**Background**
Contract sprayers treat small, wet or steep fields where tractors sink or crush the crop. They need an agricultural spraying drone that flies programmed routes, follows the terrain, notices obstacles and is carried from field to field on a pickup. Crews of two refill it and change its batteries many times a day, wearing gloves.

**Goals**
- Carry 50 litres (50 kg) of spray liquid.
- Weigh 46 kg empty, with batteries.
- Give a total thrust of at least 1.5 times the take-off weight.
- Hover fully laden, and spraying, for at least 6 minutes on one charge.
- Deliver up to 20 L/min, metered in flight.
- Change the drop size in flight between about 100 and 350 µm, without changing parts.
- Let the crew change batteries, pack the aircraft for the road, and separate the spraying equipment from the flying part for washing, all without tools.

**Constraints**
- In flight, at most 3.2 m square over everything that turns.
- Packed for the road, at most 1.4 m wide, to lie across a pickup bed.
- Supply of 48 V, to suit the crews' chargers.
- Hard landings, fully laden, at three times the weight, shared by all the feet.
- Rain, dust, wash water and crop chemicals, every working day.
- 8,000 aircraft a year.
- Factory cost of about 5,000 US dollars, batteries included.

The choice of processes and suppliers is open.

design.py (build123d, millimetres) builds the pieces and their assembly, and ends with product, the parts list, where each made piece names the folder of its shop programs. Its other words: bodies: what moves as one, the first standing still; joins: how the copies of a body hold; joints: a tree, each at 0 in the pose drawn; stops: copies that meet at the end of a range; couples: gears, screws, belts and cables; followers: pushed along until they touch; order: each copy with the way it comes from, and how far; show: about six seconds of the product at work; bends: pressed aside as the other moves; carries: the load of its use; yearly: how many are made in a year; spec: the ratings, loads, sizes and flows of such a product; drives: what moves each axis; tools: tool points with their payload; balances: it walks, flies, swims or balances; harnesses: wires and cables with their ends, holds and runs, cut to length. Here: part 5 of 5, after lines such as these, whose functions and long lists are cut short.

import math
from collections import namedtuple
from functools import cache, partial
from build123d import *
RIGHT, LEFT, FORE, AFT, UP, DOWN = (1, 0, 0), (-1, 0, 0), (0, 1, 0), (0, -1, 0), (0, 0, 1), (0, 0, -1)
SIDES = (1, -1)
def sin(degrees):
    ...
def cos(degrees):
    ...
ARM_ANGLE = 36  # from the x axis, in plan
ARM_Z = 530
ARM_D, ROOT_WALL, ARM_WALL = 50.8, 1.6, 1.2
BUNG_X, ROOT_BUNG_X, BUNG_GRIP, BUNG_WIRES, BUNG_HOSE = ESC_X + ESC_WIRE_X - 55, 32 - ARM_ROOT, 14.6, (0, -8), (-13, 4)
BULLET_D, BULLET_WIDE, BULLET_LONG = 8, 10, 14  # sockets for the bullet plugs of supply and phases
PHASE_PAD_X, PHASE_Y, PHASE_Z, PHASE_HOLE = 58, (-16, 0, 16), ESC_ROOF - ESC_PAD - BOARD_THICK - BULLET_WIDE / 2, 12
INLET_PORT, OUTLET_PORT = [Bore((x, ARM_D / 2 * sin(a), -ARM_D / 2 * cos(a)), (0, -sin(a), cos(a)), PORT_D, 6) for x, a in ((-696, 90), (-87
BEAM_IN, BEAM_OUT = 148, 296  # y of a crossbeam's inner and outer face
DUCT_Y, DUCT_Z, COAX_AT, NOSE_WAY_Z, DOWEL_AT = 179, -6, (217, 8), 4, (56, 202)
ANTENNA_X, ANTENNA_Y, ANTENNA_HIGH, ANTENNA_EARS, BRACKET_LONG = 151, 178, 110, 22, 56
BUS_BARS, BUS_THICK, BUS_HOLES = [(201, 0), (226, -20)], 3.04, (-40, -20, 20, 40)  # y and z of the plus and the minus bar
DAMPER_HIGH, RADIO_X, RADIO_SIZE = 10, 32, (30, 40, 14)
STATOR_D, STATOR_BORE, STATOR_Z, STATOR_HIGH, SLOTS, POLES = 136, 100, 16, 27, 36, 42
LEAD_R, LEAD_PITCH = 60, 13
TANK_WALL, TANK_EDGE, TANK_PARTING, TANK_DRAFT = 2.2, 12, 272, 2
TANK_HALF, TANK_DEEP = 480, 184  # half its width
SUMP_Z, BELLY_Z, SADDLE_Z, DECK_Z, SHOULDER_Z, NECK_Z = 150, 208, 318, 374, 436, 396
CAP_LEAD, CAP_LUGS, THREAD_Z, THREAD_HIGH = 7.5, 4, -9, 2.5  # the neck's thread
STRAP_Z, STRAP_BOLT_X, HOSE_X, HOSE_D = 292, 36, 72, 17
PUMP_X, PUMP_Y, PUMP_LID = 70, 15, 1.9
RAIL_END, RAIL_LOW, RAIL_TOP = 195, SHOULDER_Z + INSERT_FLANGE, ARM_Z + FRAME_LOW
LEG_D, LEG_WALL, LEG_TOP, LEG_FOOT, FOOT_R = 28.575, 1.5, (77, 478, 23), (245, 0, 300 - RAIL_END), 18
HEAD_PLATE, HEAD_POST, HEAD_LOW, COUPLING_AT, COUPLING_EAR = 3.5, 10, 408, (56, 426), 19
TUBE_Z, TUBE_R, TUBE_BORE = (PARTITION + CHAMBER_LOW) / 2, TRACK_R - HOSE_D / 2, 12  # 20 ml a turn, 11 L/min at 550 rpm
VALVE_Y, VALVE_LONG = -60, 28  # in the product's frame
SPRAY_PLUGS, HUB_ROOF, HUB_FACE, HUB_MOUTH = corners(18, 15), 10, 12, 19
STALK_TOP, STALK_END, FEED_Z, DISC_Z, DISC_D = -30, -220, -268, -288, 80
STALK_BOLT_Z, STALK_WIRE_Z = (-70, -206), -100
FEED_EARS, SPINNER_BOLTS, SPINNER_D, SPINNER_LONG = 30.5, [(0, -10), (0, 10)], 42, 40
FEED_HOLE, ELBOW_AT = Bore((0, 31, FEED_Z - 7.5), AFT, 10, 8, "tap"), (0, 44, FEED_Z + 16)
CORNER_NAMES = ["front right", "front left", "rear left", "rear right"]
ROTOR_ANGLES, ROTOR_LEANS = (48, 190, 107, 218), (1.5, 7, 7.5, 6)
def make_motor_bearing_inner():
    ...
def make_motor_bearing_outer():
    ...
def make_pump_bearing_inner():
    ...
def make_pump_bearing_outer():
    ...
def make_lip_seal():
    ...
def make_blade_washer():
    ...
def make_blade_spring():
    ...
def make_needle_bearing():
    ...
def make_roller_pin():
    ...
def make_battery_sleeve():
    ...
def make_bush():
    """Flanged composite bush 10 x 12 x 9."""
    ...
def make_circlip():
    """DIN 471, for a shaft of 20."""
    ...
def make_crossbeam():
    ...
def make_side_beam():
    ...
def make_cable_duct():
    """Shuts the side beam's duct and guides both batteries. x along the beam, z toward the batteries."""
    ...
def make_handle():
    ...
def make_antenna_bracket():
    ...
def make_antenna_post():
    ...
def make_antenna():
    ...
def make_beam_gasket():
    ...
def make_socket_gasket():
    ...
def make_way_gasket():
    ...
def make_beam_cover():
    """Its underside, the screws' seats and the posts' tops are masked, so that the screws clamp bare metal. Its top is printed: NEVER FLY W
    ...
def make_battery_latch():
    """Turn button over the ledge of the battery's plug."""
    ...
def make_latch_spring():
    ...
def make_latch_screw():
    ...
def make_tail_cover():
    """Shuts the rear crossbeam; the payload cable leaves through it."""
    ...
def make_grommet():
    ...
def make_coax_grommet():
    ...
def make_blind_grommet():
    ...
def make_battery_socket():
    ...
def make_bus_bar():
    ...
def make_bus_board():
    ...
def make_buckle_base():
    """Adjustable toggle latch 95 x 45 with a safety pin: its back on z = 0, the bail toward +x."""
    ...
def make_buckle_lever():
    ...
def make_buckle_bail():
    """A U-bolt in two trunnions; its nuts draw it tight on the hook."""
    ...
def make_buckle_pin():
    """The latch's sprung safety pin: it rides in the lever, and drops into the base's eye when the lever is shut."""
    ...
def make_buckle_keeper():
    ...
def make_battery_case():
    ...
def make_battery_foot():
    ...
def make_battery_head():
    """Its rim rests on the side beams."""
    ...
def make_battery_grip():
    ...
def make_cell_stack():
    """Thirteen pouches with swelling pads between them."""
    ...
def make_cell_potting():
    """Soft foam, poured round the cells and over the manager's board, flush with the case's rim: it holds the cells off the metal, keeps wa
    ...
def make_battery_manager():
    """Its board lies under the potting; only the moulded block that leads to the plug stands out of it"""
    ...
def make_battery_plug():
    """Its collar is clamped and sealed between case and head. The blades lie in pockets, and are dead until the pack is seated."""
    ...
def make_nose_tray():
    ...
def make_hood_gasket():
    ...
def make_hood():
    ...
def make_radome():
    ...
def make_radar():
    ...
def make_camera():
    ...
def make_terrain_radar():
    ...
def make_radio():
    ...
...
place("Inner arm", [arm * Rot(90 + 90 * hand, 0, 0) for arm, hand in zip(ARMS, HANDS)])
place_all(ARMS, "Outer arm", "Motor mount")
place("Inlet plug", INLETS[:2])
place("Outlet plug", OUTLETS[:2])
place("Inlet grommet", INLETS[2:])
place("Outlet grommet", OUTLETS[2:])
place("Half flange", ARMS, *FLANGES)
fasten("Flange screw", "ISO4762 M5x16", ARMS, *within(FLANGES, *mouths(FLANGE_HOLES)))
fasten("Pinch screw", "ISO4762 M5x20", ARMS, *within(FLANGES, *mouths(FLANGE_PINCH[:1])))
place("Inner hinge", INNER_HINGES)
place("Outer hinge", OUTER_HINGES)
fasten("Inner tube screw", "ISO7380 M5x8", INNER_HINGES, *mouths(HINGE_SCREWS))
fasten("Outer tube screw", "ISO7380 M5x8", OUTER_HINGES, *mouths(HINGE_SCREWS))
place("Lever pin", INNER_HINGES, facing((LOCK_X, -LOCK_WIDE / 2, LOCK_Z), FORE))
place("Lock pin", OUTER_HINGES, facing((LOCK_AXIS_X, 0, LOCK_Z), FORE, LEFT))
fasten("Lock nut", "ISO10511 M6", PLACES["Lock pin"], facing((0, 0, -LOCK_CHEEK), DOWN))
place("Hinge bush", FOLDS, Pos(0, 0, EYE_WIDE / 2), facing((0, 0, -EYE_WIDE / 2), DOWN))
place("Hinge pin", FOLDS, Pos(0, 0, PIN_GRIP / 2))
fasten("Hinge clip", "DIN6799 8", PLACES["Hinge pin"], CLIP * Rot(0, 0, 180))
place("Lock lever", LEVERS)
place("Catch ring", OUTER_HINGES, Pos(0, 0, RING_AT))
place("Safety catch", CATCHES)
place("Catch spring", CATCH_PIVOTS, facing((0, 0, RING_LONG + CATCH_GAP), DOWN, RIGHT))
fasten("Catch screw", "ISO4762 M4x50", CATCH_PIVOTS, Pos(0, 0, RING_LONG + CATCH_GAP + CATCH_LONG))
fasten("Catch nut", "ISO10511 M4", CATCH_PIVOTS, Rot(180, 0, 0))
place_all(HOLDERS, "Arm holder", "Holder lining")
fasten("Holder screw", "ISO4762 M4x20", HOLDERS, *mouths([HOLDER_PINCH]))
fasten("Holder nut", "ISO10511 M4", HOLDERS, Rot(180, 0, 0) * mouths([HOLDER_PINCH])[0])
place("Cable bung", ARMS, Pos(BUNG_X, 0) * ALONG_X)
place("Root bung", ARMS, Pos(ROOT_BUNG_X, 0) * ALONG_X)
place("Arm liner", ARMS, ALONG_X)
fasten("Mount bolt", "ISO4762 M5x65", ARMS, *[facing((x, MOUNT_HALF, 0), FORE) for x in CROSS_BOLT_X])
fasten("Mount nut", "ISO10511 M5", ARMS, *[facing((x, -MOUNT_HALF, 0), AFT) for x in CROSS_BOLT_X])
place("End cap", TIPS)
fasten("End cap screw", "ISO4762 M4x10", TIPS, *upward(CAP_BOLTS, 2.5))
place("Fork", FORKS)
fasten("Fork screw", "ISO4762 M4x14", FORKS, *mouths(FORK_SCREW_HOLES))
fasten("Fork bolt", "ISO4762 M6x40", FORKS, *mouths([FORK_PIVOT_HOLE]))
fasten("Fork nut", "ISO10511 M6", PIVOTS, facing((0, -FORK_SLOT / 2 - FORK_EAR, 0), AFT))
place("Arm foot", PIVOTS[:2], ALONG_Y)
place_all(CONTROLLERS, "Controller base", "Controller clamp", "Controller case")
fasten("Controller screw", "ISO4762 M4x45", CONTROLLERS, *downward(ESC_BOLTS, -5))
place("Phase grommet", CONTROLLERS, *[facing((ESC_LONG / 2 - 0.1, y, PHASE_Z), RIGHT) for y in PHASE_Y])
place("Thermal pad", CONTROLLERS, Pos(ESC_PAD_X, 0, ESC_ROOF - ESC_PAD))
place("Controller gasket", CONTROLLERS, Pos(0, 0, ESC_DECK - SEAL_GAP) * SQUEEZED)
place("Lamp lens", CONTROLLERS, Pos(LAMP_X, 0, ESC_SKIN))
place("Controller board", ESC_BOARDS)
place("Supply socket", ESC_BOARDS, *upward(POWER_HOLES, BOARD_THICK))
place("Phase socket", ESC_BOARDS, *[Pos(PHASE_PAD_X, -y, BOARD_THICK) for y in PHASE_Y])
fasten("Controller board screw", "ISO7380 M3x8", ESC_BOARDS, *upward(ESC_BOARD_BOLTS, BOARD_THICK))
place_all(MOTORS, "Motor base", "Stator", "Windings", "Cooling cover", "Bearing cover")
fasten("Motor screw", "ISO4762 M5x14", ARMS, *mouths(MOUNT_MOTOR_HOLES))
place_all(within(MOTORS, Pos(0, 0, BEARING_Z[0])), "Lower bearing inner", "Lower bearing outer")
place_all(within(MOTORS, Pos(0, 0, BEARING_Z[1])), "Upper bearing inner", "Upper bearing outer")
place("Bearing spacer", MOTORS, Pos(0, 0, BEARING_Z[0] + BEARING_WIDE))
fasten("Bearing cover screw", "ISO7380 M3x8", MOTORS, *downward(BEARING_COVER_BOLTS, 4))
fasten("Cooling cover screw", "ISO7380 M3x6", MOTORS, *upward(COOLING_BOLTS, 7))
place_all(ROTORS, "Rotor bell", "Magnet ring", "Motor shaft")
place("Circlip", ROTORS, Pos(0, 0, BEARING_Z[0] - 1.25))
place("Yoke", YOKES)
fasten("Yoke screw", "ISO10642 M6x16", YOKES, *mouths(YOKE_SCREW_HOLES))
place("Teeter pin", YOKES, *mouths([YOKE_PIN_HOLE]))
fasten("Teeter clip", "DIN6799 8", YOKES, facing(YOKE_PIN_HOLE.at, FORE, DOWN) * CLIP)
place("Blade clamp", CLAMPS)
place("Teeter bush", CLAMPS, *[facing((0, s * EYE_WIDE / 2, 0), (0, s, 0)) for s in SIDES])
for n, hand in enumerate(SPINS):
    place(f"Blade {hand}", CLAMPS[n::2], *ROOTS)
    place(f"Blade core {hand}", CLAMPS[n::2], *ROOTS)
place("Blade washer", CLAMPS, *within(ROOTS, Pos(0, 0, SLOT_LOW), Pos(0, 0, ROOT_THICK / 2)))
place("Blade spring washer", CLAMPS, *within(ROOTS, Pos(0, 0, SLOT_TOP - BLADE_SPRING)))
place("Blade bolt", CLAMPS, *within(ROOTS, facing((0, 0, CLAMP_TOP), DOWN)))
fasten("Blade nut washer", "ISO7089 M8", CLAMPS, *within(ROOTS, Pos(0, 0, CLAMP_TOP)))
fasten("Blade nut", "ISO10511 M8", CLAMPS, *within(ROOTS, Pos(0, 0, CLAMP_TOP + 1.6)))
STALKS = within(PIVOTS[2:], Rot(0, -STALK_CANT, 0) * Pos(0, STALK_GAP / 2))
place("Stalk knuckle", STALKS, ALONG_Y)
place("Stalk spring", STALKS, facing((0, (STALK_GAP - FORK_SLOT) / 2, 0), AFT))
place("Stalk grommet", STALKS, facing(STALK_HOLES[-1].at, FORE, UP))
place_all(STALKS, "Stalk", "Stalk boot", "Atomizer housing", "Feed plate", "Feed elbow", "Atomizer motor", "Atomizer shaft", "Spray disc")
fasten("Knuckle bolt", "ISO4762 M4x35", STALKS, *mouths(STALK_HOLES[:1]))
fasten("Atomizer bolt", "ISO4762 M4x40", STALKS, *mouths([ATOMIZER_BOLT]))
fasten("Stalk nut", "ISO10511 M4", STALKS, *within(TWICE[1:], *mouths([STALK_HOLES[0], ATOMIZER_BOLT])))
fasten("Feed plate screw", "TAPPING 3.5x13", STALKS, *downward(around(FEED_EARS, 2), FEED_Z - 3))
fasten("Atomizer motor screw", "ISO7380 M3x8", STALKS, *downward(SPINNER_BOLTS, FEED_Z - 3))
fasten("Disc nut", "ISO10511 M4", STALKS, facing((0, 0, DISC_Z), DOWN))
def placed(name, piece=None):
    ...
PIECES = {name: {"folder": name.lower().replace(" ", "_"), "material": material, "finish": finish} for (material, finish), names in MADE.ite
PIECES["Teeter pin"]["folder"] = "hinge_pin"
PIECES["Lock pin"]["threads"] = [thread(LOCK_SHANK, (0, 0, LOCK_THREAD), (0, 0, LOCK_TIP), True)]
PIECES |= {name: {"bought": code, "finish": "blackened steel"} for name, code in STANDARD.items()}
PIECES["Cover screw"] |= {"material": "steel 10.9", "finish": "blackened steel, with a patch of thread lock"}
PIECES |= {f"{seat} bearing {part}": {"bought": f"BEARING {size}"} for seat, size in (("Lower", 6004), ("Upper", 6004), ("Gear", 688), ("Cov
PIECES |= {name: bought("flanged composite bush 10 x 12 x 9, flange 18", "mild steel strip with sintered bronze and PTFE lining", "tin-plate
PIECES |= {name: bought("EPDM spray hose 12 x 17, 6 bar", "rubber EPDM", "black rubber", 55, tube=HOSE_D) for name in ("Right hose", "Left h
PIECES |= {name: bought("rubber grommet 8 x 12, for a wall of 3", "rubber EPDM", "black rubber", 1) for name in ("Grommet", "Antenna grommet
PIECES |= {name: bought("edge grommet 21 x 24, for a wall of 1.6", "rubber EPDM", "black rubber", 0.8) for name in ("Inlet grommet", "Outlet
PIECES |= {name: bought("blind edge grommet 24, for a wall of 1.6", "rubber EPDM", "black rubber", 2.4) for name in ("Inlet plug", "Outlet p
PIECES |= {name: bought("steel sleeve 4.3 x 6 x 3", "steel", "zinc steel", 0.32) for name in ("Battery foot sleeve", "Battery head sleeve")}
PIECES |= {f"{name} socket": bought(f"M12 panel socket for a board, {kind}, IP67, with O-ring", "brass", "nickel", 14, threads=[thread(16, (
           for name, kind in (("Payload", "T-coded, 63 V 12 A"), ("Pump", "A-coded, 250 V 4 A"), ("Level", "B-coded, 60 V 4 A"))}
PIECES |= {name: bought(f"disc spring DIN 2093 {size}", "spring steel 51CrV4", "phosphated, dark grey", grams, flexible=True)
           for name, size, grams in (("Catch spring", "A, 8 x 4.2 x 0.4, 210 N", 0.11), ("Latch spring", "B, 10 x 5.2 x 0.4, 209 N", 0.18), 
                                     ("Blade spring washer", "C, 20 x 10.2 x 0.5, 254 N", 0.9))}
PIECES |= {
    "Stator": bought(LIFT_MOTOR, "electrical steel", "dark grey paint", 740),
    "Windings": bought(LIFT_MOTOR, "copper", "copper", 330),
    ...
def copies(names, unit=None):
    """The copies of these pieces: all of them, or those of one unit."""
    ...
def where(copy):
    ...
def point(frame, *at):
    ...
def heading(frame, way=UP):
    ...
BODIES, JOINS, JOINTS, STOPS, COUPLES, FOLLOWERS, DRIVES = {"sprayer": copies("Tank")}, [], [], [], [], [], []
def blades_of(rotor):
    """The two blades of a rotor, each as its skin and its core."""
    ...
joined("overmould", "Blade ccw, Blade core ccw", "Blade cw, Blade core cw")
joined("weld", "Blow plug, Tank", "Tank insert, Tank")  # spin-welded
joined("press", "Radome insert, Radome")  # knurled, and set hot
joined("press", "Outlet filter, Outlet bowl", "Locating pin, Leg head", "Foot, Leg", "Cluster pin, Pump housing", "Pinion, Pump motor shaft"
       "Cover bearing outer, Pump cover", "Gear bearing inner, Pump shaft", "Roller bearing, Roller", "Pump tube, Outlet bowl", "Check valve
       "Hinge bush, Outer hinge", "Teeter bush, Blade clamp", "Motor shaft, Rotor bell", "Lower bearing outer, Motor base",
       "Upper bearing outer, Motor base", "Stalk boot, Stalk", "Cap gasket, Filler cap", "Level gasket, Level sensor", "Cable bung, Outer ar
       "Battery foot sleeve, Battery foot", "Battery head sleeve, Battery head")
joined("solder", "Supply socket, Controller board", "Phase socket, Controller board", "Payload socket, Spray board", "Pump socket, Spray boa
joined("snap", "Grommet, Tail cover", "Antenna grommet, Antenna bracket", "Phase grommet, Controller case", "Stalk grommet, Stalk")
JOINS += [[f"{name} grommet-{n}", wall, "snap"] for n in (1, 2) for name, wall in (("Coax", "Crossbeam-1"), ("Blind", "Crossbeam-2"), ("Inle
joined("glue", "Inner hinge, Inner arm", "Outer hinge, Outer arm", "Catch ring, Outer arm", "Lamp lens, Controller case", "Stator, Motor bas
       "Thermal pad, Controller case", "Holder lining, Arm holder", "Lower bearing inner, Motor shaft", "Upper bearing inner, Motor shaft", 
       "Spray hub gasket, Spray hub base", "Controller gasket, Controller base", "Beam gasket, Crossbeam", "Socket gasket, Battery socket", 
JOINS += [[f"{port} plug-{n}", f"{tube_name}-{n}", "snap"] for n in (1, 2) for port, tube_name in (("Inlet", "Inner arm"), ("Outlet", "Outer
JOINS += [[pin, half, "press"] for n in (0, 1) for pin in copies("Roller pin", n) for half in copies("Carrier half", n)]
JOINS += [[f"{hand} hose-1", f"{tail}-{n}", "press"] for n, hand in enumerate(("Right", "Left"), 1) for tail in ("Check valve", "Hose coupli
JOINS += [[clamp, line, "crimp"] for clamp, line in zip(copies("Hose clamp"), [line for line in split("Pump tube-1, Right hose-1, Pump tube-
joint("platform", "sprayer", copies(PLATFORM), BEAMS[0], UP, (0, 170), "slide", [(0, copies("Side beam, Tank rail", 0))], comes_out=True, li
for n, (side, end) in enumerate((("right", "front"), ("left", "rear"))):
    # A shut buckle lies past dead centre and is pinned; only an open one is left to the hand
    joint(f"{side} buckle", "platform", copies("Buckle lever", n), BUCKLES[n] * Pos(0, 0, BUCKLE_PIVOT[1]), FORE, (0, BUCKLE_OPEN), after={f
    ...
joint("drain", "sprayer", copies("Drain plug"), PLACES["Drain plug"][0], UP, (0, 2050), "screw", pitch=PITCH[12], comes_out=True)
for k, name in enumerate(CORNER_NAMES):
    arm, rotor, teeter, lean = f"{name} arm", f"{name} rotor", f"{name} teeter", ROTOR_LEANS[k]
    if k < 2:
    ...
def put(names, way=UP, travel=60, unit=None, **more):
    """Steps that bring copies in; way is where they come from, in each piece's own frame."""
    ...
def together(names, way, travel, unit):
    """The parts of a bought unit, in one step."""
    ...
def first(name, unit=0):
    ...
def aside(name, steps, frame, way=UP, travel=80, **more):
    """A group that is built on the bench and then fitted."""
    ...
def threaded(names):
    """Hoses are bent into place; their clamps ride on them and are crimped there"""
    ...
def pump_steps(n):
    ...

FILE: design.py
def sprayer_steps():
    caps = [step for n in (0, 1) for step in aside(f"cap {n + 1}", [*first("Filler cap", n), *put("Vent valve, Cap gasket", DOWN, unit=n), *put("Vent knob, Vent screw", unit=n)],
                                                  HERE, UP, 30, lead=CAP_LEAD, at=point(FILLERS[n]))]
    legs = [step for n, leg in enumerate(LEGS) for step in aside(f"leg {n + 1}", [*first("Leg", n), *put("Leg plug", AFT, 80, n)], leg, FORE)]
    crossbars = [step for n, bar in enumerate(PLACES["Crossbar"]) for step in aside(f"crossbar {n + 1}", [*first("Crossbar", n), *put("Tank mount", unit=n)], bar, AFT)]
    covers = [step for n in (0, 1) for step in aside(f"pump cover {n + 1}", [*first("Pump cover", n), *together("Cover bearing inner, Cover bearing outer", UP, 20, n)], HERE, DOWN, 30)]
    bowl = [*first("Outlet bowl"), *put("Outlet filter, Outlet gasket, Drain plug")]
    return [*first("Tank"), *put("Tank insert, Blow plug", UP, 20), *put("Level gasket, Level sensor", UP, 180), *put("Level screw, Tank rail, Tank screw, Leg head, Rail screw, Locating pin"), *legs, *put("Leg bolt, Foot"),
            *crossbars, *put("Tee half, Tee mate, Tee bolt", UP, 50), *put("Tee nut", UP, 12),
            *aside("outlet", bowl, HERE, DOWN), *put("Outlet screw"), *pump_steps(0), *pump_steps(1), *put("Pump bolt"), *threaded("Pump tube"), *covers, *put("Pump cover screw"),
            *put("Check valve", UP, 20), *put("Hose coupling, Coupling screw"),
            *threaded("Right hose, Left hose, Hose clamp"), *put("Hose strap, Strap screw, Spray hub base, Spray hub screw, Spray hub gasket"),
            *aside("spray board", [*first("Spray board"), *put("Payload socket, Pump socket, Level socket, Spray hub cover, Socket nut")], SPRAY_HUB[0]), *put("Spray cover screw"), *put("Strainer", UP, 80), *caps,
            *put("Buckle keeper, Keeper screw", UP, 20)]


def motor_steps(k):
    fit = partial(put, unit=k)
    rotor = [*first("Rotor bell", k), *fit("Motor shaft"), *fit("Magnet ring", DOWN)]
    return aside(f"motor {k + 1}", [
        *first("Motor base", k), *together("Upper bearing inner, Upper bearing outer", DOWN, 60, k), *fit("Bearing spacer", DOWN), *together("Lower bearing inner, Lower bearing outer", DOWN, 60, k),
        *fit("Cooling cover, Cooling cover screw"), *together("Stator, Windings", UP, 60, k), *aside(f"rotor {k + 1}", rotor, HERE), *fit("Circlip, Bearing cover", DOWN, 20), *fit("Bearing cover screw")], HERE)


def arm_steps(k):
    fit = partial(put, unit=k)
    outer = [*first("Outer arm", k), *fit("Catch ring, Outer hinge", DOWN, 100), *fit("Outer tube screw, Lock pin, Lock nut, Hinge bush"),
             *aside(f"holder {k + 1}", [*first("Arm holder", k), *fit("Holder lining")], ARMS[k], RIGHT, 130), *fit("Holder screw, Holder nut"), *fit("Cable bung", UP, 320), *fit("Arm liner", UP, 90), *fit("Motor mount", RIGHT, 90),
             *fit("Mount bolt, Mount nut, End cap, End cap screw", UP, 70), *fit("Fork", DOWN), *fit("Fork screw, Controller base, Controller gasket"), *motor_steps(k), *fit("Motor screw", UP, 20)]
    return [*aside(f"inner arm {k + 1}", [*first("Inner arm", k), *fit("Root bung", DOWN)], ARMS[k], RIGHT, 90), *put([f"Clock screw-{k + 1}"], UP, 20),
            *fit("Half flange", FORE), *fit("Pinch screw, Flange screw", UP, 150), *fit("Inner hinge", DOWN, 90), *fit("Inner tube screw"),
            *aside(f"outer arm {k + 1}", outer, ARMS[k], RIGHT), *fit("Hinge pin", UP, 70), *fit("Hinge clip", LEFT, 20),
            *fit("Lock lever, Safety catch", FORE, 80), *fit("Catch spring", RIGHT), *fit("Lever pin, Catch screw"), *fit("Catch nut", UP, 12)]


def controller_steps(k):
    """Built and tested on the bench; the arm's wires and the motor's leads are plugged into it."""
    fit = partial(put, unit=k)
    board = aside(f"controller board {k + 1}", [*first("Controller board", k), *fit("Supply socket, Phase socket")], ESC_BOARDS[k])
    return aside(f"controller {k + 1}", [*first("Controller case", k), *fit("Lamp lens, Phase grommet"), *fit("Thermal pad", DOWN), *board, *fit("Controller board screw")], HERE)


def stalk_steps(n):
    fit = partial(put, unit=n)
    plate = [*first("Feed plate", n), *together("Atomizer motor, Atomizer shaft", UP, 30, n), *fit("Atomizer motor screw"), *fit("Feed elbow", FORE, 20)]
    return aside(f"stalk {n + 1}", [
        *first("Stalk", n), *fit("Stalk boot, Stalk grommet"), *fit("Stalk knuckle", FORE), *fit("Atomizer housing", DOWN), *fit("Knuckle bolt, Atomizer bolt, Stalk nut, Stalk spring"),
        *aside(f"feed plate {n + 1}", plate, STALKS[n], DOWN), *fit("Feed plate screw"), *fit("Spray disc", DOWN), *fit("Disc nut")], HERE, DOWN)


def propeller_steps(k):
    fit = partial(put, unit=k)
    blades = [step for skin, core in blades_of(k) for step in aside(f"moulded {skin}", [{"put": [core]}, *put([skin])], where(skin), RIGHT, 60)]
    return aside(f"propeller {k + 1}", [*first("Blade clamp", k), *fit("Teeter bush"), *fit("Blade spring washer, Blade washer", RIGHT), *blades, *fit("Blade bolt, Blade nut washer, Blade nut")], HERE)


def battery_steps(n):
    screws = copies("Battery screw", n)
    head = [*first("Battery head", n), *put("Battery grip, Grip screw, Battery head sleeve", unit=n)]
    return aside(f"battery {n + 1}", [*first("Battery case", n), *put("Battery foot", DOWN, unit=n), *put("Battery foot sleeve", unit=n), *put(screws[:4]), *together("Cell stack, Battery manager, Battery plug", UP, 240, n),
                                      {"put": copies("Cell potting", n), "in_place": "poured"}, *aside(f"battery head {n + 1}", head, HERE), *put(screws[4:])], HERE, UP, 300)


def platform_steps():
    nose = [*first("Nose tray"), *put("Radar, Camera, Terrain radar"), *aside("radome", [*first("Radome"), *put("Radome insert")], RADAR),
            *put("Sensor screw, Radome screw", UP, 20), *aside("hub", [*first("Hub board"), *put("Radio, Radio screw")], HERE, UP, 100),
            *put("Hub board screw, Damper, Damper screw, Flight board, Computer case, Computer screw", UP, 100)]
    posts = [step for n in (0, 1) for step in aside(f"antenna {n + 1}", [*first("Antenna post", n), *put("Antenna", DOWN, 120, n)], HERE)]
    return [*first("Crossbeam"), *put("Side beam", RIGHT), *put("Crossbeam", FORE, unit=1), *put("Side screw"), *put("Battery socket, Socket screw, Bus bar, Terminal screw, Bus board, Bus board screw", UP, 80),
            *[step for k in range(4) for step in arm_steps(k)], *put("Way gasket", UP, 10), *aside("nose", nose, HERE, FORE), *put("Nose screw", UP, 20), *put("Handle, Handle screw"), *put("Antenna bracket", RIGHT), *put("Bracket screw"), *put("Antenna grommet, Coax grommet, Blind grommet, Inlet grommet, Outlet grommet, Inlet plug, Outlet plug", UP, 10), *posts,
            *put("Post screw", UP, 15), *aside("tail", [*first("Tail cover"), *put("Grommet", UP, 10)], HERE, AFT),
            *put("Tail screw, Cable duct, Duct screw, Beam gasket, Socket gasket, Beam cover, Cover screw, Hood gasket, Hood, Hood screw")]


def order():
    buckles = [{"put": copies("Buckle base, Buckle lever, Buckle bail, Buckle pin", n), "path": [heading(buckle, (4, 0, 0)), heading(buckle, (0, 0, 30))]} for n, buckle in enumerate(BUCKLES)]
    return [*sprayer_steps(), *aside("platform", platform_steps(), HERE), *buckles, *put("Buckle screw", UP, 10), *put("Arm foot", AFT), *stalk_steps(0), *stalk_steps(1), *put("Fork bolt, Fork nut"),
            *[step for k in range(4) for step in controller_steps(k)], *put("Controller clamp", DOWN), *put("Controller screw, Yoke, Yoke screw"),
            *[step for k in range(4) for step in propeller_steps(k)], *put("Teeter pin", UP, 70), *put("Teeter clip", LEFT, 20), *battery_steps(0), *battery_steps(1),
            *put("Battery latch, Latch spring, Latch screw")]


def spraying(turns):
    """Rotors, pumps and discs after so many turns of the rotors."""
    return {**{f"{name} rotor": -hand * 360 * turns for name, hand in zip(CORNER_NAMES, HANDS)},
            **{f"{side} {part}": 360 * turns * share for side in ("right", "left") for part, share in (("pump", 0.25), ("disc", 2))}}


# ---- Wiring
# 48 V, 340 A: both packs, through their sockets to the bus bars; a link in the left side beam sets the packs in parallel.
#   Each pack switches itself on through a precharge and an ideal diode once it is seated, so that neither charges the other. If one drops out, the aircraft lands.
#   Atomizers, 7 A each: their own drivers, from the 10 A outlet of the rear controllers; harnesses "atomizer".
# 48 V, fused 8 A on the rear bus board: payload cable to the spray board.
#   Pumps, 2.7 A each: their own drivers, fused 4 A, with speed pulses back; harnesses "pump". Level sensor: 3.3 V from the spray board.
# 48 V, fused 8 A on the front bus board: hub board, which makes 12 V, 1 A three times: for both radars, for the flight board and for the radio.
#   Cameras: 12 V from the radio, which sends their pictures. Antennas: 3.3 V from the flight board's receivers, on the coax.
# The bus CAN joins only the flight board and the four controllers, inside the airframe. CAN2 serves radars, packs and spray board. Each transceiver has a TVS array at its plug.
# The stop button is on the remote, and the radio has its own line to the flight board: each controller switches its bridge off on that command, or when the commands cease.
# All boards are varnished, their housings have gaskets, and the plugs outside are sealed.

HARNESSES = []


def on_board(copy, ref, **more):
    return {"board": copy, "ref": ref, "keyed": "label", **more}


def on_piece(copy, by, at, out, row=None, **more):
    """An end on a copy, given in that piece's own frame."""
    frame = where(copy)
    return {"on": copy, "by": by, "at": point(frame, *at), "out": heading(frame, out), **({"row": heading(frame, row)} if row else {}), **more}


def terminal(beam, pole, x, angle):
    """A ring under a bus bar's screw; angle is the way its wire leaves."""
    return on_piece(copies("Terminal screw", 2 * beam + pole)[BUS_HOLES.index(x)], "ring M5", (0, 0, 0), (cos(angle), sin(angle), 0), UP)


def hub_plug(socket, by="M12 4"):
    return on_piece(socket, by, (0, 0, HUB_MOUTH), UP, RIGHT, keyed="label")


def on_radio(by, x, y, **more):
    return on_piece("Radio-1", by, (RADIO_X + x, y, RADIO_SIZE[2]), UP, RIGHT, keyed="label", **more)


def hold(frame, at, way, **more):
    return {"at": point(frame, *at), "along": heading(frame, way), **more}


def on_tank(x, d):
    """An adhesive strip holds a lead to the tank's rear face."""
    return hold(HERE, (x, -TANK_DEEP - d / 2, 256), UP, by="tape", on="Tank-1")


def led_by(frame, *spots):
    return [point(frame, *at) for at in spots]


def wires(nets, a, b, size, amps=0.1):
    """Pin for pin; supply and return carry the current."""
    colours = {"GND": "black", "CANH": "yellow", "CANL": "green", "CAN2H": "orange", "CAN2L": "blue"}
    return [[net, f"{a}.{n}", f"{b}.{n}", f"{size} {'red' if net[0] == '+' else colours.get(net, 'white')}", amps if net[0] in "+G" else 0.05] for n, net in enumerate(nets.split(), 1)]


def cable(kind, d, nets, amps):
    return [{"kind": kind, "d": d, "from": "a", "to": "b", "cores": [[net, str(n), str(n), colour.strip(), load] for n, (net, _, _, colour, load) in enumerate(wires(nets, "a", "b", "", amps), 1)]}]


def harness(name, after, ends, runs, holds=None, **contents):
    HARNESSES.append({"name": name, "after": after, "ends": ends, "holds": holds or {}, "runs": runs, **contents})


def lead(name, after, a, b, way, holds=None, cover=None, **contents):
    """A harness with two ends."""
    via = ["a", *way, "b"]
    harness(name, after, {"a": a, "b": b}, [{"via": via, "cover": cover} if cover else via], holds, **contents)


CAN, AUX, BULLET = "CANH CANL GND", "+48V_AUX GND CAN2H CAN2L", {"amps": 170, "mm2": 25}
for k, name in enumerate(CORNER_NAMES):
    beam, side, board, arm = k // 2, SIDES[k % 2], f"Controller board-{k + 1}", ARMS[k]
    outward = 90 - side * (90 - ARM_ANGLE)
    harness(f"{name} arm", f"Hinge clip-{k + 1}",
            {"plus": terminal(beam, 0, 20 * side, outward), "minus": terminal(beam, 1, 20 * side, outward), "bus": on_board(f"Bus board-{beam + 1}", f"J{3 + k % 2}"),
             **{end: on_piece(socket, "bullet", (0, 0, BULLET_LONG), UP, **BULLET) for end, socket in zip(("in", "return"), copies("Supply socket", k))}, "signal": on_board(board, "J6")},
            [["plus", 105, "root"], ["minus", 90, "root"], ["bus", 110, "root"], {"via": ["root", (589, 567)[beam], "riser"], "cover": "braid"}, ["riser", 73, "in"], ["riser", 73, "return"], ["riser", 95, "signal"]],
            {"root": hold(arm, (ROOT_BUNG_X, 0, 0), RIGHT, by=f"Root bung-{k + 1}"), "riser": hold(arm, (BUNG_X, *BUNG_WIRES), RIGHT, by=f"Cable bung-{k + 1}", after="Controller screw-16")},  # drawn back through it last
            wires=[["+48V", "plus.1", "in.1", "AWG6 red silicone", 85], ["GND", "minus.1", "return.1", "AWG6 black silicone", 85], *wires(CAN, "bus", "signal", "AWG26")])
    for n, (phase, y, colour) in enumerate(zip("UVW", PHASE_Y, ("black", "grey", "brown"))):
        across = LEAD_PITCH * (n - 1)
        lead(f"{name} phase {phase}", "Controller screw-16", on_piece(copies("Phase socket", k)[n], "bullet", (BULLET_LONG - BULLET_WIDE / 2, 0, BULLET_WIDE / 2), RIGHT, **BULLET),
             on_piece(f"Windings-{k + 1}", "lead", (-math.sqrt(LEAD_R ** 2 - across ** 2), across, STATOR_Z - 3), DOWN), [66], wires=[[phase, "a.1", "b.1", f"AWG4 {colour} silicone", 113]])


def through_duct(side, z):
    """From the front crossbeam along a side beam's duct into the rear one."""
    half = [(70, 196), (92, DUCT_Y), (104, 150), (104, 50)]
    return [[side * x, y, ARM_Z + z] for x, y in [*half, *[(x, -y) for x, y in half[::-1]]]]


LINK_WAY = through_duct(-1, DUCT_Z)
harness("link", "Hinge clip-4", {f"{end} {sign}": terminal(beam, pole, x, angle) for beam, (end, x, angle) in enumerate((("front", -40, 200), ("rear", 40, -20))) for pole, sign in enumerate(("plus", "minus"))},
        [*[{"via": [f"{end} {sign}", long, via, end], "cover": "braid"} for end, via in (("front", LINK_WAY[1]), ("rear", LINK_WAY[-2])) for sign, long in (("plus", 115), ("minus", 130))],
         {"via": ["front", 241, "rear"], "cover": "ties"}],
        {"front": hold(HERE, (-104.3, 120, ARM_Z + DUCT_Z), AFT), "rear": hold(HERE, (-104.3, -120, ARM_Z + DUCT_Z), AFT)},
        wires=[["+48V", "front plus.1", "rear plus.1", "AWG6 red silicone", 85], ["GND", "front minus.1", "rear minus.1", "AWG6 black silicone", 85]])
lead("trunk", "Hinge clip-4", on_board("Bus board-1", "J6"), on_board("Bus board-2", "J6"), [738, [10, 235, ARM_Z + 20], *through_duct(1, DUCT_Z), [0, -235, ARM_Z + 20]], cover="braid", wires=wires(CAN + " CAN2H CAN2L", "a", "b", "AWG26"))
for beam, (end, side) in enumerate(zip(("front", "rear"), SIDES)):
    board, outward = f"Bus board-{beam + 1}", 90 - 90 * side
    harness(f"{end} supply", "Hinge clip-4", {"plus": terminal(beam, 0, 40 * side, outward), "minus": terminal(beam, 1, 40 * side, outward), "board": on_board(board, "J1")},
            [["plus", (85, 115)[beam], "board"], ["minus", (75, 105)[beam], "board"]], wires=[["+48V", "plus.1", "board.1", "AWG18 red silicone", 6], ["GND", "minus.1", "board.2", "AWG18 black silicone", 6]])
    lead(f"{end} pack data", "Hinge clip-4", on_piece(f"Battery socket-{beam + 1}", "lead", (-6, 189, 16), FORE, RIGHT), on_board(board, "J5"), [115], wires=wires("CAN2H CAN2L GND", "a", "b", "AWG26"))

NOSE_WAY = Pos(0, BEAM_OUT, ARM_Z + NOSE_WAY_Z)
lead("nose", "Nose screw-1", on_board("Bus board-1", "J2"), on_board("Hub board-1", "J1"), [135, point(NOSE_WAY, -3, 0, -4)], cover="braid", wires=wires(AUX, "a", "b", "AWG18", 0.5))
lead("computer", "Nose screw-1", on_board("Hub board-1", "J4"), on_board("Flight board-1", "J1"), [55], wires=wires("+12V GND CAN2H CAN2L", "a", "b", "AWG26", 0.3))
lead("motor bus", "Nose screw-1", on_board("Bus board-1", "J7"), on_board("Flight board-1", "J3"), [180, point(NOSE_WAY, 5, 0, -4)], cover="twisted", wires=wires(CAN, "a", "b", "AWG26"))
lead("radio supply", "Nose screw-1", on_board("Hub board-1", "J5"), on_radio("JST GH 2", -8, -4), [45], wires=wires("+12V_RADIO GND", "a", "b", "AWG26", 0.7))
lead("command", "Nose screw-1", on_board("Flight board-1", "J2"), on_radio("JST GH 3", -8, 14), [65], cover="twisted", wires=wires("LINK_TX LINK_RX GND", "a", "b", "AWG26"))

COAX = [{"kind": "coax", "d": 1.13, "from": "a", "to": "b"}]
RADAR_NETS, CAMERA_NETS = "+12V_RADAR GND CAN2H CAN2L", "+12V_CAMERA GND VIDEO_P VIDEO_N"
for name, plug, unit, long, nets in (("radar", on_board("Hub board-1", "J2"), "Radar-1", 150, RADAR_NETS), ("terrain radar", on_board("Hub board-1", "J3"), "Terrain radar-1", 45, RADAR_NETS),
                                     ("front camera", on_radio("JST GH 4", 7, 14), "Camera-1", 155, CAMERA_NETS), ("down camera", on_radio("JST GH 4", 7, 3), "Camera-2", 160, CAMERA_NETS)):
    lead(name, "Nose screw-1", plug, on_piece(unit, "lead", (0, 0, 0), DOWN, RIGHT), [long], cover="braid", wires=wires(nets, "a", "b", "AWG26", 0.5))
for n, (name, side) in enumerate(zip(("right", "left"), SIDES)):
    way = [[side * 146, ANTENNA_Y + 16, ARM_Z], [side * 125, COAX_AT[0], ARM_Z + 6], [side * 95, COAX_AT[0], ARM_Z + COAX_AT[1]], [side * 30, 250, ARM_Z + 22], point(NOSE_WAY, side * 5, 0, 6)]
    lead(f"{name} antenna", "Post screw-1", on_piece(f"Antenna-{n + 1}", "lead", (0, 1.5, 3), DOWN), on_board("Flight board-1", f"J{4 + n}", exit=[0, -1, 0]), [370, *way], cables=COAX)
    lead(f"{name} radio antenna", "Post screw-1", on_piece(f"Antenna-{n + 1}", "lead", (0, -1.5, 3), DOWN), on_radio("U.FL", side * 7, -15, exit=[0, -1, 0]), [325, *way], cables=COAX)
    lead(f"{name} pump", "Spray cover screw-1", hub_plug(f"Pump socket-{n + 1}"), on_piece(f"Pump motor-{n + 1}", "lead", (side * 20, 0, -52), (side, 0, 0)),
         [290, [side * 30, -275, 140], [side * 60, -190, 100], "valve", 205, [side * 128, 20, 92]], {"valve": hold(PUMPS[n], (side * TUBE_R, VALVE_Y - 14 - PUMP_Y, TUBE_Z - 14), AFT, tie=f"Check valve-{n + 1}")},
         cables=cable("4x0.34 PUR cable", 4.7, f"+48V_{'RL'[n]} GND PWM_{'RL'[n]} SPEED_{'RL'[n]}", 2.7))
lead("level", "Spray cover screw-1", hub_plug("Level socket-1"), on_piece("Level sensor-1", "lead", (0, -12.2, 9), AFT, RIGHT), [150, [-30, -275, 225], [-30, -215, 228], "tank", 95, [-10, -198, STRAP_Z]], {"tank": on_tank(-18, 3.2)},
     cables=cable("3x0.14 PUR cable", 3.2, "+3V3 GND LEVEL", 0.05))

# The sprayer's cable parts from the platform's at a sealed plug behind the rear leg head.
PAYLOAD_PLUG, PAYLOAD_WIRES = {"by": "Deutsch 4", "at": [18, -RAIL_END - 20, HEAD_LOW + 10], "row": list(RIGHT)}, wires(AUX, "a", "b", "AWG18 silicone", 5.5)
lead("payload", "Buckle screw-4", on_board("Bus board-2", "J2", fitted_in_place=True, after="Tail screw-4"), {**PAYLOAD_PLUG, "out": list(UP), "mates": "sprayer.a"},
     [58, "grommet", 330, [5, -370, 545], [18, -260, 470]], {"grommet": hold(PLACES["Grommet"][0], (0, 0, -1.5), UP, by="Grommet-1")}, "braid", wires=PAYLOAD_WIRES)
lead("sprayer", "Buckle screw-4", {**PAYLOAD_PLUG, "out": list(DOWN), "mates": "payload.b"}, hub_plug("Payload socket-1", "M12 power 4"),
     [95, "hose", 180, [45, -270, 255]], {"hose": hold(HERE, (HOSE_X - 11.8, -TANK_DEEP - HOSE_D / 2, 322), DOWN, tie="Right hose-1")}, "braid", wires=PAYLOAD_WIRES)

DISC_NETS = "+48V_DISC GND DISC_PWM DISC_SPEED"
for n, name in enumerate(("left", "right")):
    k, arm, stalk, hand = n + 2, ARMS[n + 2], STALKS[n], HANDS[n + 2]
    lead(f"{name} atomizer", "Fork nut-4", on_board(f"Controller board-{k + 1}", "J7", amps=8.5), on_piece(f"Atomizer motor-{n + 1}", "lead", (0, 0, FEED_Z + SPINNER_LONG), UP, RIGHT),
         [460, *led_by(arm, (-150, 0, 8), (-88, 17, -17), (-60, 40, -90)), *led_by(stalk, (0, LEG_D / 2, STALK_WIRE_Z), (7, 0, -190))], cover="braid",
         wires=wires(DISC_NETS, "a", "b", "AWG18 silicone", 7)[:2] + wires(DISC_NETS, "a", "b", "AWG26 silicone")[2:])
    # The hose is drawn in with the arm's harness, through the bung; a new one is pulled in by the old.
    lead(f"{name} arm hose", "Outlet grommet-2", on_piece(f"Hose coupling-{2 - n}", "fitting", (0, 0, 48), UP, after="Fork nut-4"), on_piece(f"Feed elbow-{n + 1}", "fitting", ELBOW_AT, UP, after="Fork nut-4"),
         [1190, [hand * 40, -360, 425], [hand * 40, -420, 490], *led_by(arm, (-730, -hand * 65, 0), (-696, -hand * ARM_D / 2, 0), (-640, 0, 12), (-330, -12, 8), (BUNG_X, *BUNG_HOSE), (-140, -12, 6), OUTLET_PORT.at, (-25, 52, -75)),
          "stalk", 125], {"stalk": hold(stalk, (-8, 18, -135), DOWN, tie=f"Stalk-{n + 1}", after="Fork nut-4")}, cables=[{"kind": "black PU hose 10x8", "d": 10, "from": "a", "to": "b"}])


if __name__ == "__main__":
    assembly = Compound(children=[
        *placed("Tank", make_tank()),  # Tank
        *placed("Right hose", make_right_hose()),  # Right hose
        *placed("Left hose", make_left_hose()),  # Left hose
        *placed("Nose tray", make_nose_tray()),  # Nose tray
        *placed("Hood", make_hood()),  # Hood
        *placed("Tank insert", make_tank_insert()),  # Tank insert
        *placed("Blow plug", make_blow_plug()),  # Blow plug
        *placed("Tank rail", make_tank_rail()),  # Tank rail
        *placed("Tank screw"),  # Tank screw
        *placed("Leg head", make_leg_head()),  # Leg head
        *placed("Rail screw"),  # Rail screw
        *placed("Locating pin"),  # Locating pin
        *placed("Leg", make_leg()),  # Leg
        *placed("Leg plug", make_leg_plug()),  # Leg plug
        *placed("Leg bolt"),  # Leg bolt
        *placed("Foot", make_foot()),  # Foot
        *placed("Tee half", make_tee_half()),  # Tee half
        *placed("Tee mate", make_tee_mate()),  # Tee mate
        *placed("Tee bolt"),  # Tee bolt
        *placed("Tee nut"),  # Tee nut
        *placed("Crossbar", make_crossbar()),  # Crossbar
        *placed("Tank mount", make_tank_mount()),  # Tank mount
        *placed("Filler cap", make_filler_cap()),  # Filler cap
        *placed("Cap gasket", make_cap_gasket()),  # Cap gasket
        *placed("Strainer", make_strainer()),  # Strainer
        *placed("Vent knob", make_vent_knob()),  # Vent knob
        *placed("Vent valve", make_vent_valve()),  # Vent valve
        *placed("Vent screw"),  # Vent screw
        *placed("Outlet bowl", make_outlet_bowl()),  # Outlet bowl
        *placed("Outlet gasket", make_outlet_gasket()),  # Outlet gasket
        *placed("Outlet filter", make_outlet_filter()),  # Outlet filter
        *placed("Drain plug", make_drain_plug()),  # Drain plug
        *placed("Outlet screw"),  # Outlet screw
        *placed("Level sensor", make_level_sensor()),  # Level sensor
        *placed("Level gasket", make_level_gasket()),  # Level gasket
        *placed("Level screw"),  # Level screw
        *placed("Hose strap", make_hose_strap()),  # Hose strap
        *placed("Strap screw"),  # Strap screw
        *placed("Spray hub base", make_spray_hub_base()),  # Spray hub base
        *placed("Spray hub screw"),  # Spray hub screw
        *placed("Spray board", make_spray_board()),  # Spray board
        *placed("Spray hub cover", make_spray_hub_cover()),  # Spray hub cover
        *placed("Spray hub gasket", make_spray_hub_gasket()),  # Spray hub gasket
        *placed("Payload socket", make_hub_socket()),  # Payload socket
        *placed("Pump socket", make_hub_socket()),  # Pump socket
        *placed("Level socket", make_hub_socket()),  # Level socket
        *placed("Socket nut", make_socket_nut()),  # Socket nut
        *placed("Spray cover screw"),  # Spray cover screw
        *placed("Hose coupling", make_hose_coupling()),  # Hose coupling
        *placed("Coupling screw"),  # Coupling screw
        *placed("Pump housing", make_pump_housing()),  # Pump housing
        *placed("Pump lid", make_pump_lid()),  # Pump lid
        *placed("Pump cover", make_pump_cover()),  # Pump cover
        *placed("Pump shaft", make_pump_shaft()),  # Pump shaft
        *placed("Pump wheel", make_pump_wheel()),  # Pump wheel
        *placed("Pinion", make_pinion()),  # Pinion
        *placed("Pump motor", make_pump_motor()),  # Pump motor
        *placed("Pump motor shaft", make_pump_motor_shaft()),  # Pump motor shaft
        *placed("Cluster gear", make_cluster_gear()),  # Cluster gear
        *placed("Cluster bush", make_cluster_bush()),  # Cluster bush
        *placed("Cluster pin", make_cluster_pin()),  # Cluster pin
        *placed("Gear bearing inner", make_pump_bearing_inner()),  # Gear bearing inner
        *placed("Gear bearing outer", make_pump_bearing_outer()),  # Gear bearing outer
        *placed("Cover bearing inner", make_pump_bearing_inner()),  # Cover bearing inner
        *placed("Cover bearing outer", make_pump_bearing_outer()),  # Cover bearing outer
        *placed("Lip seal", make_lip_seal()),  # Lip seal
        *placed("Carrier half", make_carrier_half()),  # Carrier half
        *placed("Roller", make_roller()),  # Roller
        *placed("Roller bearing", make_needle_bearing()),  # Roller bearing
        *placed("Roller pin", make_roller_pin()),  # Roller pin
        *placed("Pump tube", make_pump_tube()),  # Pump tube
        *placed("Check valve", make_check_valve()),  # Check valve
        *placed("Hose clamp", make_hose_clamp()),  # Hose clamp
        *placed("Pump bolt"),  # Pump bolt
        *placed("Pump cover screw"),  # Pump cover screw
        *placed("Pump motor screw"),  # Pump motor screw
        *placed("Crossbeam", make_crossbeam()),  # Crossbeam
        *placed("Beam cover", make_beam_cover()),  # Beam cover
        *placed("Battery socket", make_battery_socket()),  # Battery socket
        *placed("Beam gasket", make_beam_gasket()),  # Beam gasket
        *placed("Socket gasket", make_socket_gasket()),  # Socket gasket
        *placed("Way gasket", make_way_gasket()),  # Way gasket
        *placed("Clock screw"),  # Clock screw
        *placed("Coax grommet", make_coax_grommet()),  # Coax grommet
        *placed("Blind grommet", make_blind_grommet()),  # Blind grommet
        *placed("Side beam", make_side_beam()),  # Side beam
        *placed("Side screw"),  # Side screw
        *placed("Handle", make_handle()),  # Handle
        *placed("Handle screw"),  # Handle screw
        *placed("Cable duct", make_cable_duct()),  # Cable duct
        *placed("Duct screw"),  # Duct screw
        *placed("Antenna bracket", make_antenna_bracket()),  # Antenna bracket
        *placed("Bracket screw"),  # Bracket screw
        *placed("Antenna post", make_antenna_post()),  # Antenna post
        *placed("Antenna", make_antenna()),  # Antenna
        *placed("Antenna grommet", make_grommet()),  # Antenna grommet
        *placed("Post screw"),  # Post screw
        *placed("Cover screw"),  # Cover screw
        *placed("Socket screw"),  # Socket screw
        *placed("Bus bar", make_bus_bar()),  # Bus bar
        *placed("Terminal screw"),  # Terminal screw
        *placed("Bus board", make_bus_board()),  # Bus board
        *placed("Bus board screw"),  # Bus board screw
        *placed("Tail cover", make_tail_cover()),  # Tail cover
        *placed("Grommet", make_grommet()),  # Grommet
        *placed("Tail screw"),  # Tail screw
        *placed("Battery latch", make_battery_latch()),  # Battery latch
        *placed("Latch spring", make_latch_spring()),  # Latch spring
        *placed("Latch screw", make_latch_screw()),  # Latch screw
        *placed("Buckle base", make_buckle_base()),  # Buckle base
        *placed("Buckle lever", make_buckle_lever()),  # Buckle lever
        *placed("Buckle bail", make_buckle_bail()),  # Buckle bail
        *placed("Buckle pin", make_buckle_pin()),  # Buckle pin
        *placed("Buckle screw"),  # Buckle screw
        *placed("Buckle keeper", make_buckle_keeper()),  # Buckle keeper
        *placed("Keeper screw"),  # Keeper screw
        *placed("Battery case", make_battery_case()),  # Battery case
        *placed("Battery foot", make_battery_foot()),  # Battery foot
        *placed("Battery head", make_battery_head()),  # Battery head
        *placed("Cell stack", make_cell_stack()),  # Cell stack
        *placed("Cell potting", make_cell_potting()),  # Cell potting
        *placed("Battery manager", make_battery_manager()),  # Battery manager
        *placed("Battery plug", make_battery_plug()),  # Battery plug
        *placed("Battery grip", make_battery_grip()),  # Battery grip
        *placed("Battery screw"),  # Battery screw
        *placed("Battery foot sleeve", make_battery_sleeve()),  # Battery foot sleeve
        *placed("Battery head sleeve", make_battery_sleeve()),  # Battery head sleeve
        *placed("Grip screw"),  # Grip screw
        *placed("Radar", make_radar()),  # Radar
        *placed("Radome", make_radome()),  # Radome
        *placed("Camera", make_camera()),  # Camera
        *placed("Terrain radar", make_terrain_radar()),  # Terrain radar
        *placed("Sensor screw"),  # Sensor screw
        *placed("Radome insert"),  # Radome insert
        *placed("Radome screw"),  # Radome screw
        *placed("Nose screw"),  # Nose screw
        *placed("Hub board", make_hub_board()),  # Hub board
        *placed("Hub board screw"),  # Hub board screw
        *placed("Radio", make_radio()),  # Radio
        *placed("Radio screw"),  # Radio screw
        *placed("Damper", make_damper()),  # Damper
        *placed("Damper screw"),  # Damper screw
        *placed("Hood gasket", make_hood_gasket()),  # Hood gasket
        *placed("Flight board", make_flight_board()),  # Flight board
        *placed("Computer case", make_computer_case()),  # Computer case
        *placed("Computer screw"),  # Computer screw
        *placed("Hood screw"),  # Hood screw
        *placed("Inner arm", make_inner_arm()),  # Inner arm
        *placed("Outer arm", make_outer_arm()),  # Outer arm
        *placed("Motor mount", make_motor_mount()),  # Motor mount
        *placed("Inlet grommet", make_port_grommet()),  # Inlet grommet
        *placed("Outlet grommet", make_port_grommet()),  # Outlet grommet
        *placed("Inlet plug", make_port_plug()),  # Inlet plug
        *placed("Outlet plug", make_port_plug()),  # Outlet plug
        *placed("Half flange", make_half_flange()),  # Half flange
        *placed("Flange screw"),  # Flange screw
        *placed("Pinch screw"),  # Pinch screw
        *placed("Inner hinge", make_inner_hinge()),  # Inner hinge
        *placed("Outer hinge", make_outer_hinge()),  # Outer hinge
        *placed("Inner tube screw"),  # Inner tube screw
        *placed("Outer tube screw"),  # Outer tube screw
        *placed("Lever pin", make_grooved_pin()),  # Lever pin
        *placed("Lock pin", make_lock_pin()),  # Lock pin
        *placed("Lock nut"),  # Lock nut
        *placed("Hinge bush", make_bush()),  # Hinge bush
        *placed("Hinge pin", make_hinge_pin()),  # Hinge pin
        *placed("Hinge clip"),  # Hinge clip
        *placed("Lock lever", make_lock_lever()),  # Lock lever
        *placed("Catch ring", make_catch_ring()),  # Catch ring
        *placed("Safety catch", make_safety_catch()),  # Safety catch
        *placed("Catch spring", make_catch_spring()),  # Catch spring
        *placed("Catch screw"),  # Catch screw
        *placed("Catch nut"),  # Catch nut
        *placed("Arm holder", make_arm_holder()),  # Arm holder
        *placed("Holder lining", make_holder_lining()),  # Holder lining
        *placed("Holder screw"),  # Holder screw
        *placed("Holder nut"),  # Holder nut
        *placed("Cable bung", make_cable_bung()),  # Cable bung
        *placed("Root bung", make_root_bung()),  # Root bung
        *placed("Arm liner", make_arm_liner()),  # Arm liner
        *placed("Mount bolt"),  # Mount bolt
        *placed("Mount nut"),  # Mount nut
        *placed("End cap", make_end_cap()),  # End cap
        *placed("End cap screw"),  # End cap screw
        *placed("Fork", make_fork()),  # Fork
        *placed("Fork screw"),  # Fork screw
        *placed("Fork bolt"),  # Fork bolt
        *placed("Fork nut"),  # Fork nut
        *placed("Arm foot", make_arm_foot()),  # Arm foot
        *placed("Controller base", make_controller_base()),  # Controller base
        *placed("Controller clamp", make_controller_clamp()),  # Controller clamp
        *placed("Controller case", make_controller_case()),  # Controller case
        *placed("Controller screw"),  # Controller screw
        *placed("Phase grommet", make_phase_grommet()),  # Phase grommet
        *placed("Thermal pad", make_thermal_pad()),  # Thermal pad
        *placed("Lamp lens", make_lamp_lens()),  # Lamp lens
        *placed("Controller board", make_controller_board()),  # Controller board

        *placed("Controller gasket", make_controller_gasket()),  # Controller gasket
        *placed("Supply socket", make_supply_socket()),  # Supply socket
        *placed("Phase socket", make_phase_socket()),  # Phase socket
        *placed("Controller board screw"),  # Controller board screw
        *placed("Motor base", make_motor_base()),  # Motor base
        *placed("Stator", make_stator()),  # Stator
        *placed("Windings", make_windings()),  # Windings
        *placed("Cooling cover", make_cooling_cover()),  # Cooling cover
        *placed("Bearing cover", make_bearing_cover()),  # Bearing cover
        *placed("Motor screw"),  # Motor screw
        *placed("Lower bearing inner", make_motor_bearing_inner()),  # Lower bearing inner
        *placed("Lower bearing outer", make_motor_bearing_outer()),  # Lower bearing outer
        *placed("Upper bearing inner", make_motor_bearing_inner()),  # Upper bearing inner
        *placed("Upper bearing outer", make_motor_bearing_outer()),  # Upper bearing outer
        *placed("Bearing spacer", make_bearing_spacer()),  # Bearing spacer
        *placed("Bearing cover screw"),  # Bearing cover screw
        *placed("Cooling cover screw"),  # Cooling cover screw
        *placed("Rotor bell", make_rotor_bell()),  # Rotor bell
        *placed("Magnet ring", make_magnet_ring()),  # Magnet ring
        *placed("Motor shaft", make_motor_shaft()),  # Motor shaft
        *placed("Circlip", make_circlip()),  # Circlip
        *placed("Yoke", make_yoke()),  # Yoke
        *placed("Yoke screw"),  # Yoke screw
        *placed("Teeter pin", make_hinge_pin()),  # Teeter pin
        *placed("Teeter clip"),  # Teeter clip
        *placed("Blade clamp", make_blade_clamp()),  # Blade clamp
        *placed("Teeter bush", make_bush()),  # Teeter bush
        *placed("Blade ccw", make_blade_ccw()),  # Blade ccw
        *placed("Blade cw", make_blade_cw()),  # Blade cw
        *placed("Blade core ccw", make_blade_core_ccw()),  # Blade core ccw
        *placed("Blade core cw", make_blade_core_cw()),  # Blade core cw
        *placed("Blade washer", make_blade_washer()),  # Blade washer
        *placed("Blade spring washer", make_blade_spring()),  # Blade spring washer
        *placed("Blade bolt", make_blade_bolt()),  # Blade bolt
        *placed("Blade nut washer"),  # Blade nut washer
        *placed("Blade nut"),  # Blade nut
        *placed("Stalk knuckle", make_stalk_knuckle()),  # Stalk knuckle
        *placed("Stalk spring", make_stalk_spring()),  # Stalk spring
        *placed("Stalk grommet", make_stalk_grommet()),  # Stalk grommet
        *placed("Stalk", make_stalk()),  # Stalk
        *placed("Stalk boot", make_stalk_boot()),  # Stalk boot
        *placed("Atomizer housing", make_atomizer_housing()),  # Atomizer housing
        *placed("Feed plate", make_feed_plate()),  # Feed plate
        *placed("Feed elbow", make_feed_elbow()),  # Feed elbow
        *placed("Atomizer motor", make_atomizer_motor()),  # Atomizer motor
        *placed("Atomizer shaft", make_atomizer_shaft()),  # Atomizer shaft
        *placed("Spray disc", make_spray_disc()),  # Spray disc
        *placed("Knuckle bolt"),  # Knuckle bolt
        *placed("Atomizer bolt"),  # Atomizer bolt
        *placed("Stalk nut"),  # Stalk nut
        *placed("Feed plate screw"),  # Feed plate screw
        *placed("Atomizer motor screw"),  # Atomizer motor screw
        *placed("Disc nut"),  # Disc nut
    ])


product = {
    "name": "Agricultural spraying drone",
    "yearly": 8000,
    "pieces": PIECES,
    "bodies": BODIES,
    "joins": JOINS,
    "joints": JOINTS,
    "stops": STOPS,
    "couples": COUPLES,
    "followers": FOLLOWERS,
    # The cradle's jaws spring open together with its lining
    "bends": [copies("Holder lining", k) + copies("Outer arm", 3 - k) for k in range(4)],
    "drives": DRIVES,
    "tools": [{"on": "Tank-1", "at": [0, 0, TANK_PARTING], "payload_kg": 50}],
    "carries": [{"on": ["Tank-1"], "newtons": 490}],
    "balances": True,
    "order": order(),
    "harnesses": HARNESSES,
    "show": [{"move": {f"{name} teeter": -lean for name, lean in zip(CORNER_NAMES, ROTOR_LEANS)}, "seconds": 0.5}, {"move": spraying(4), "seconds": 5.5, "steady": True}],
    # The flows have the tank's head; behind the pumps it is about 1 bar, and they go on through the arm hoses to the discs
    "spec": {"grams": 46000, "volts": 48,
             "flows": [{"of": "water", "bar": 0.03, "in": [0, 0, BELLY_Z], "out": point(coupling, 0, 0, 44), "bore": 7} for coupling in COUPLINGS]},
}
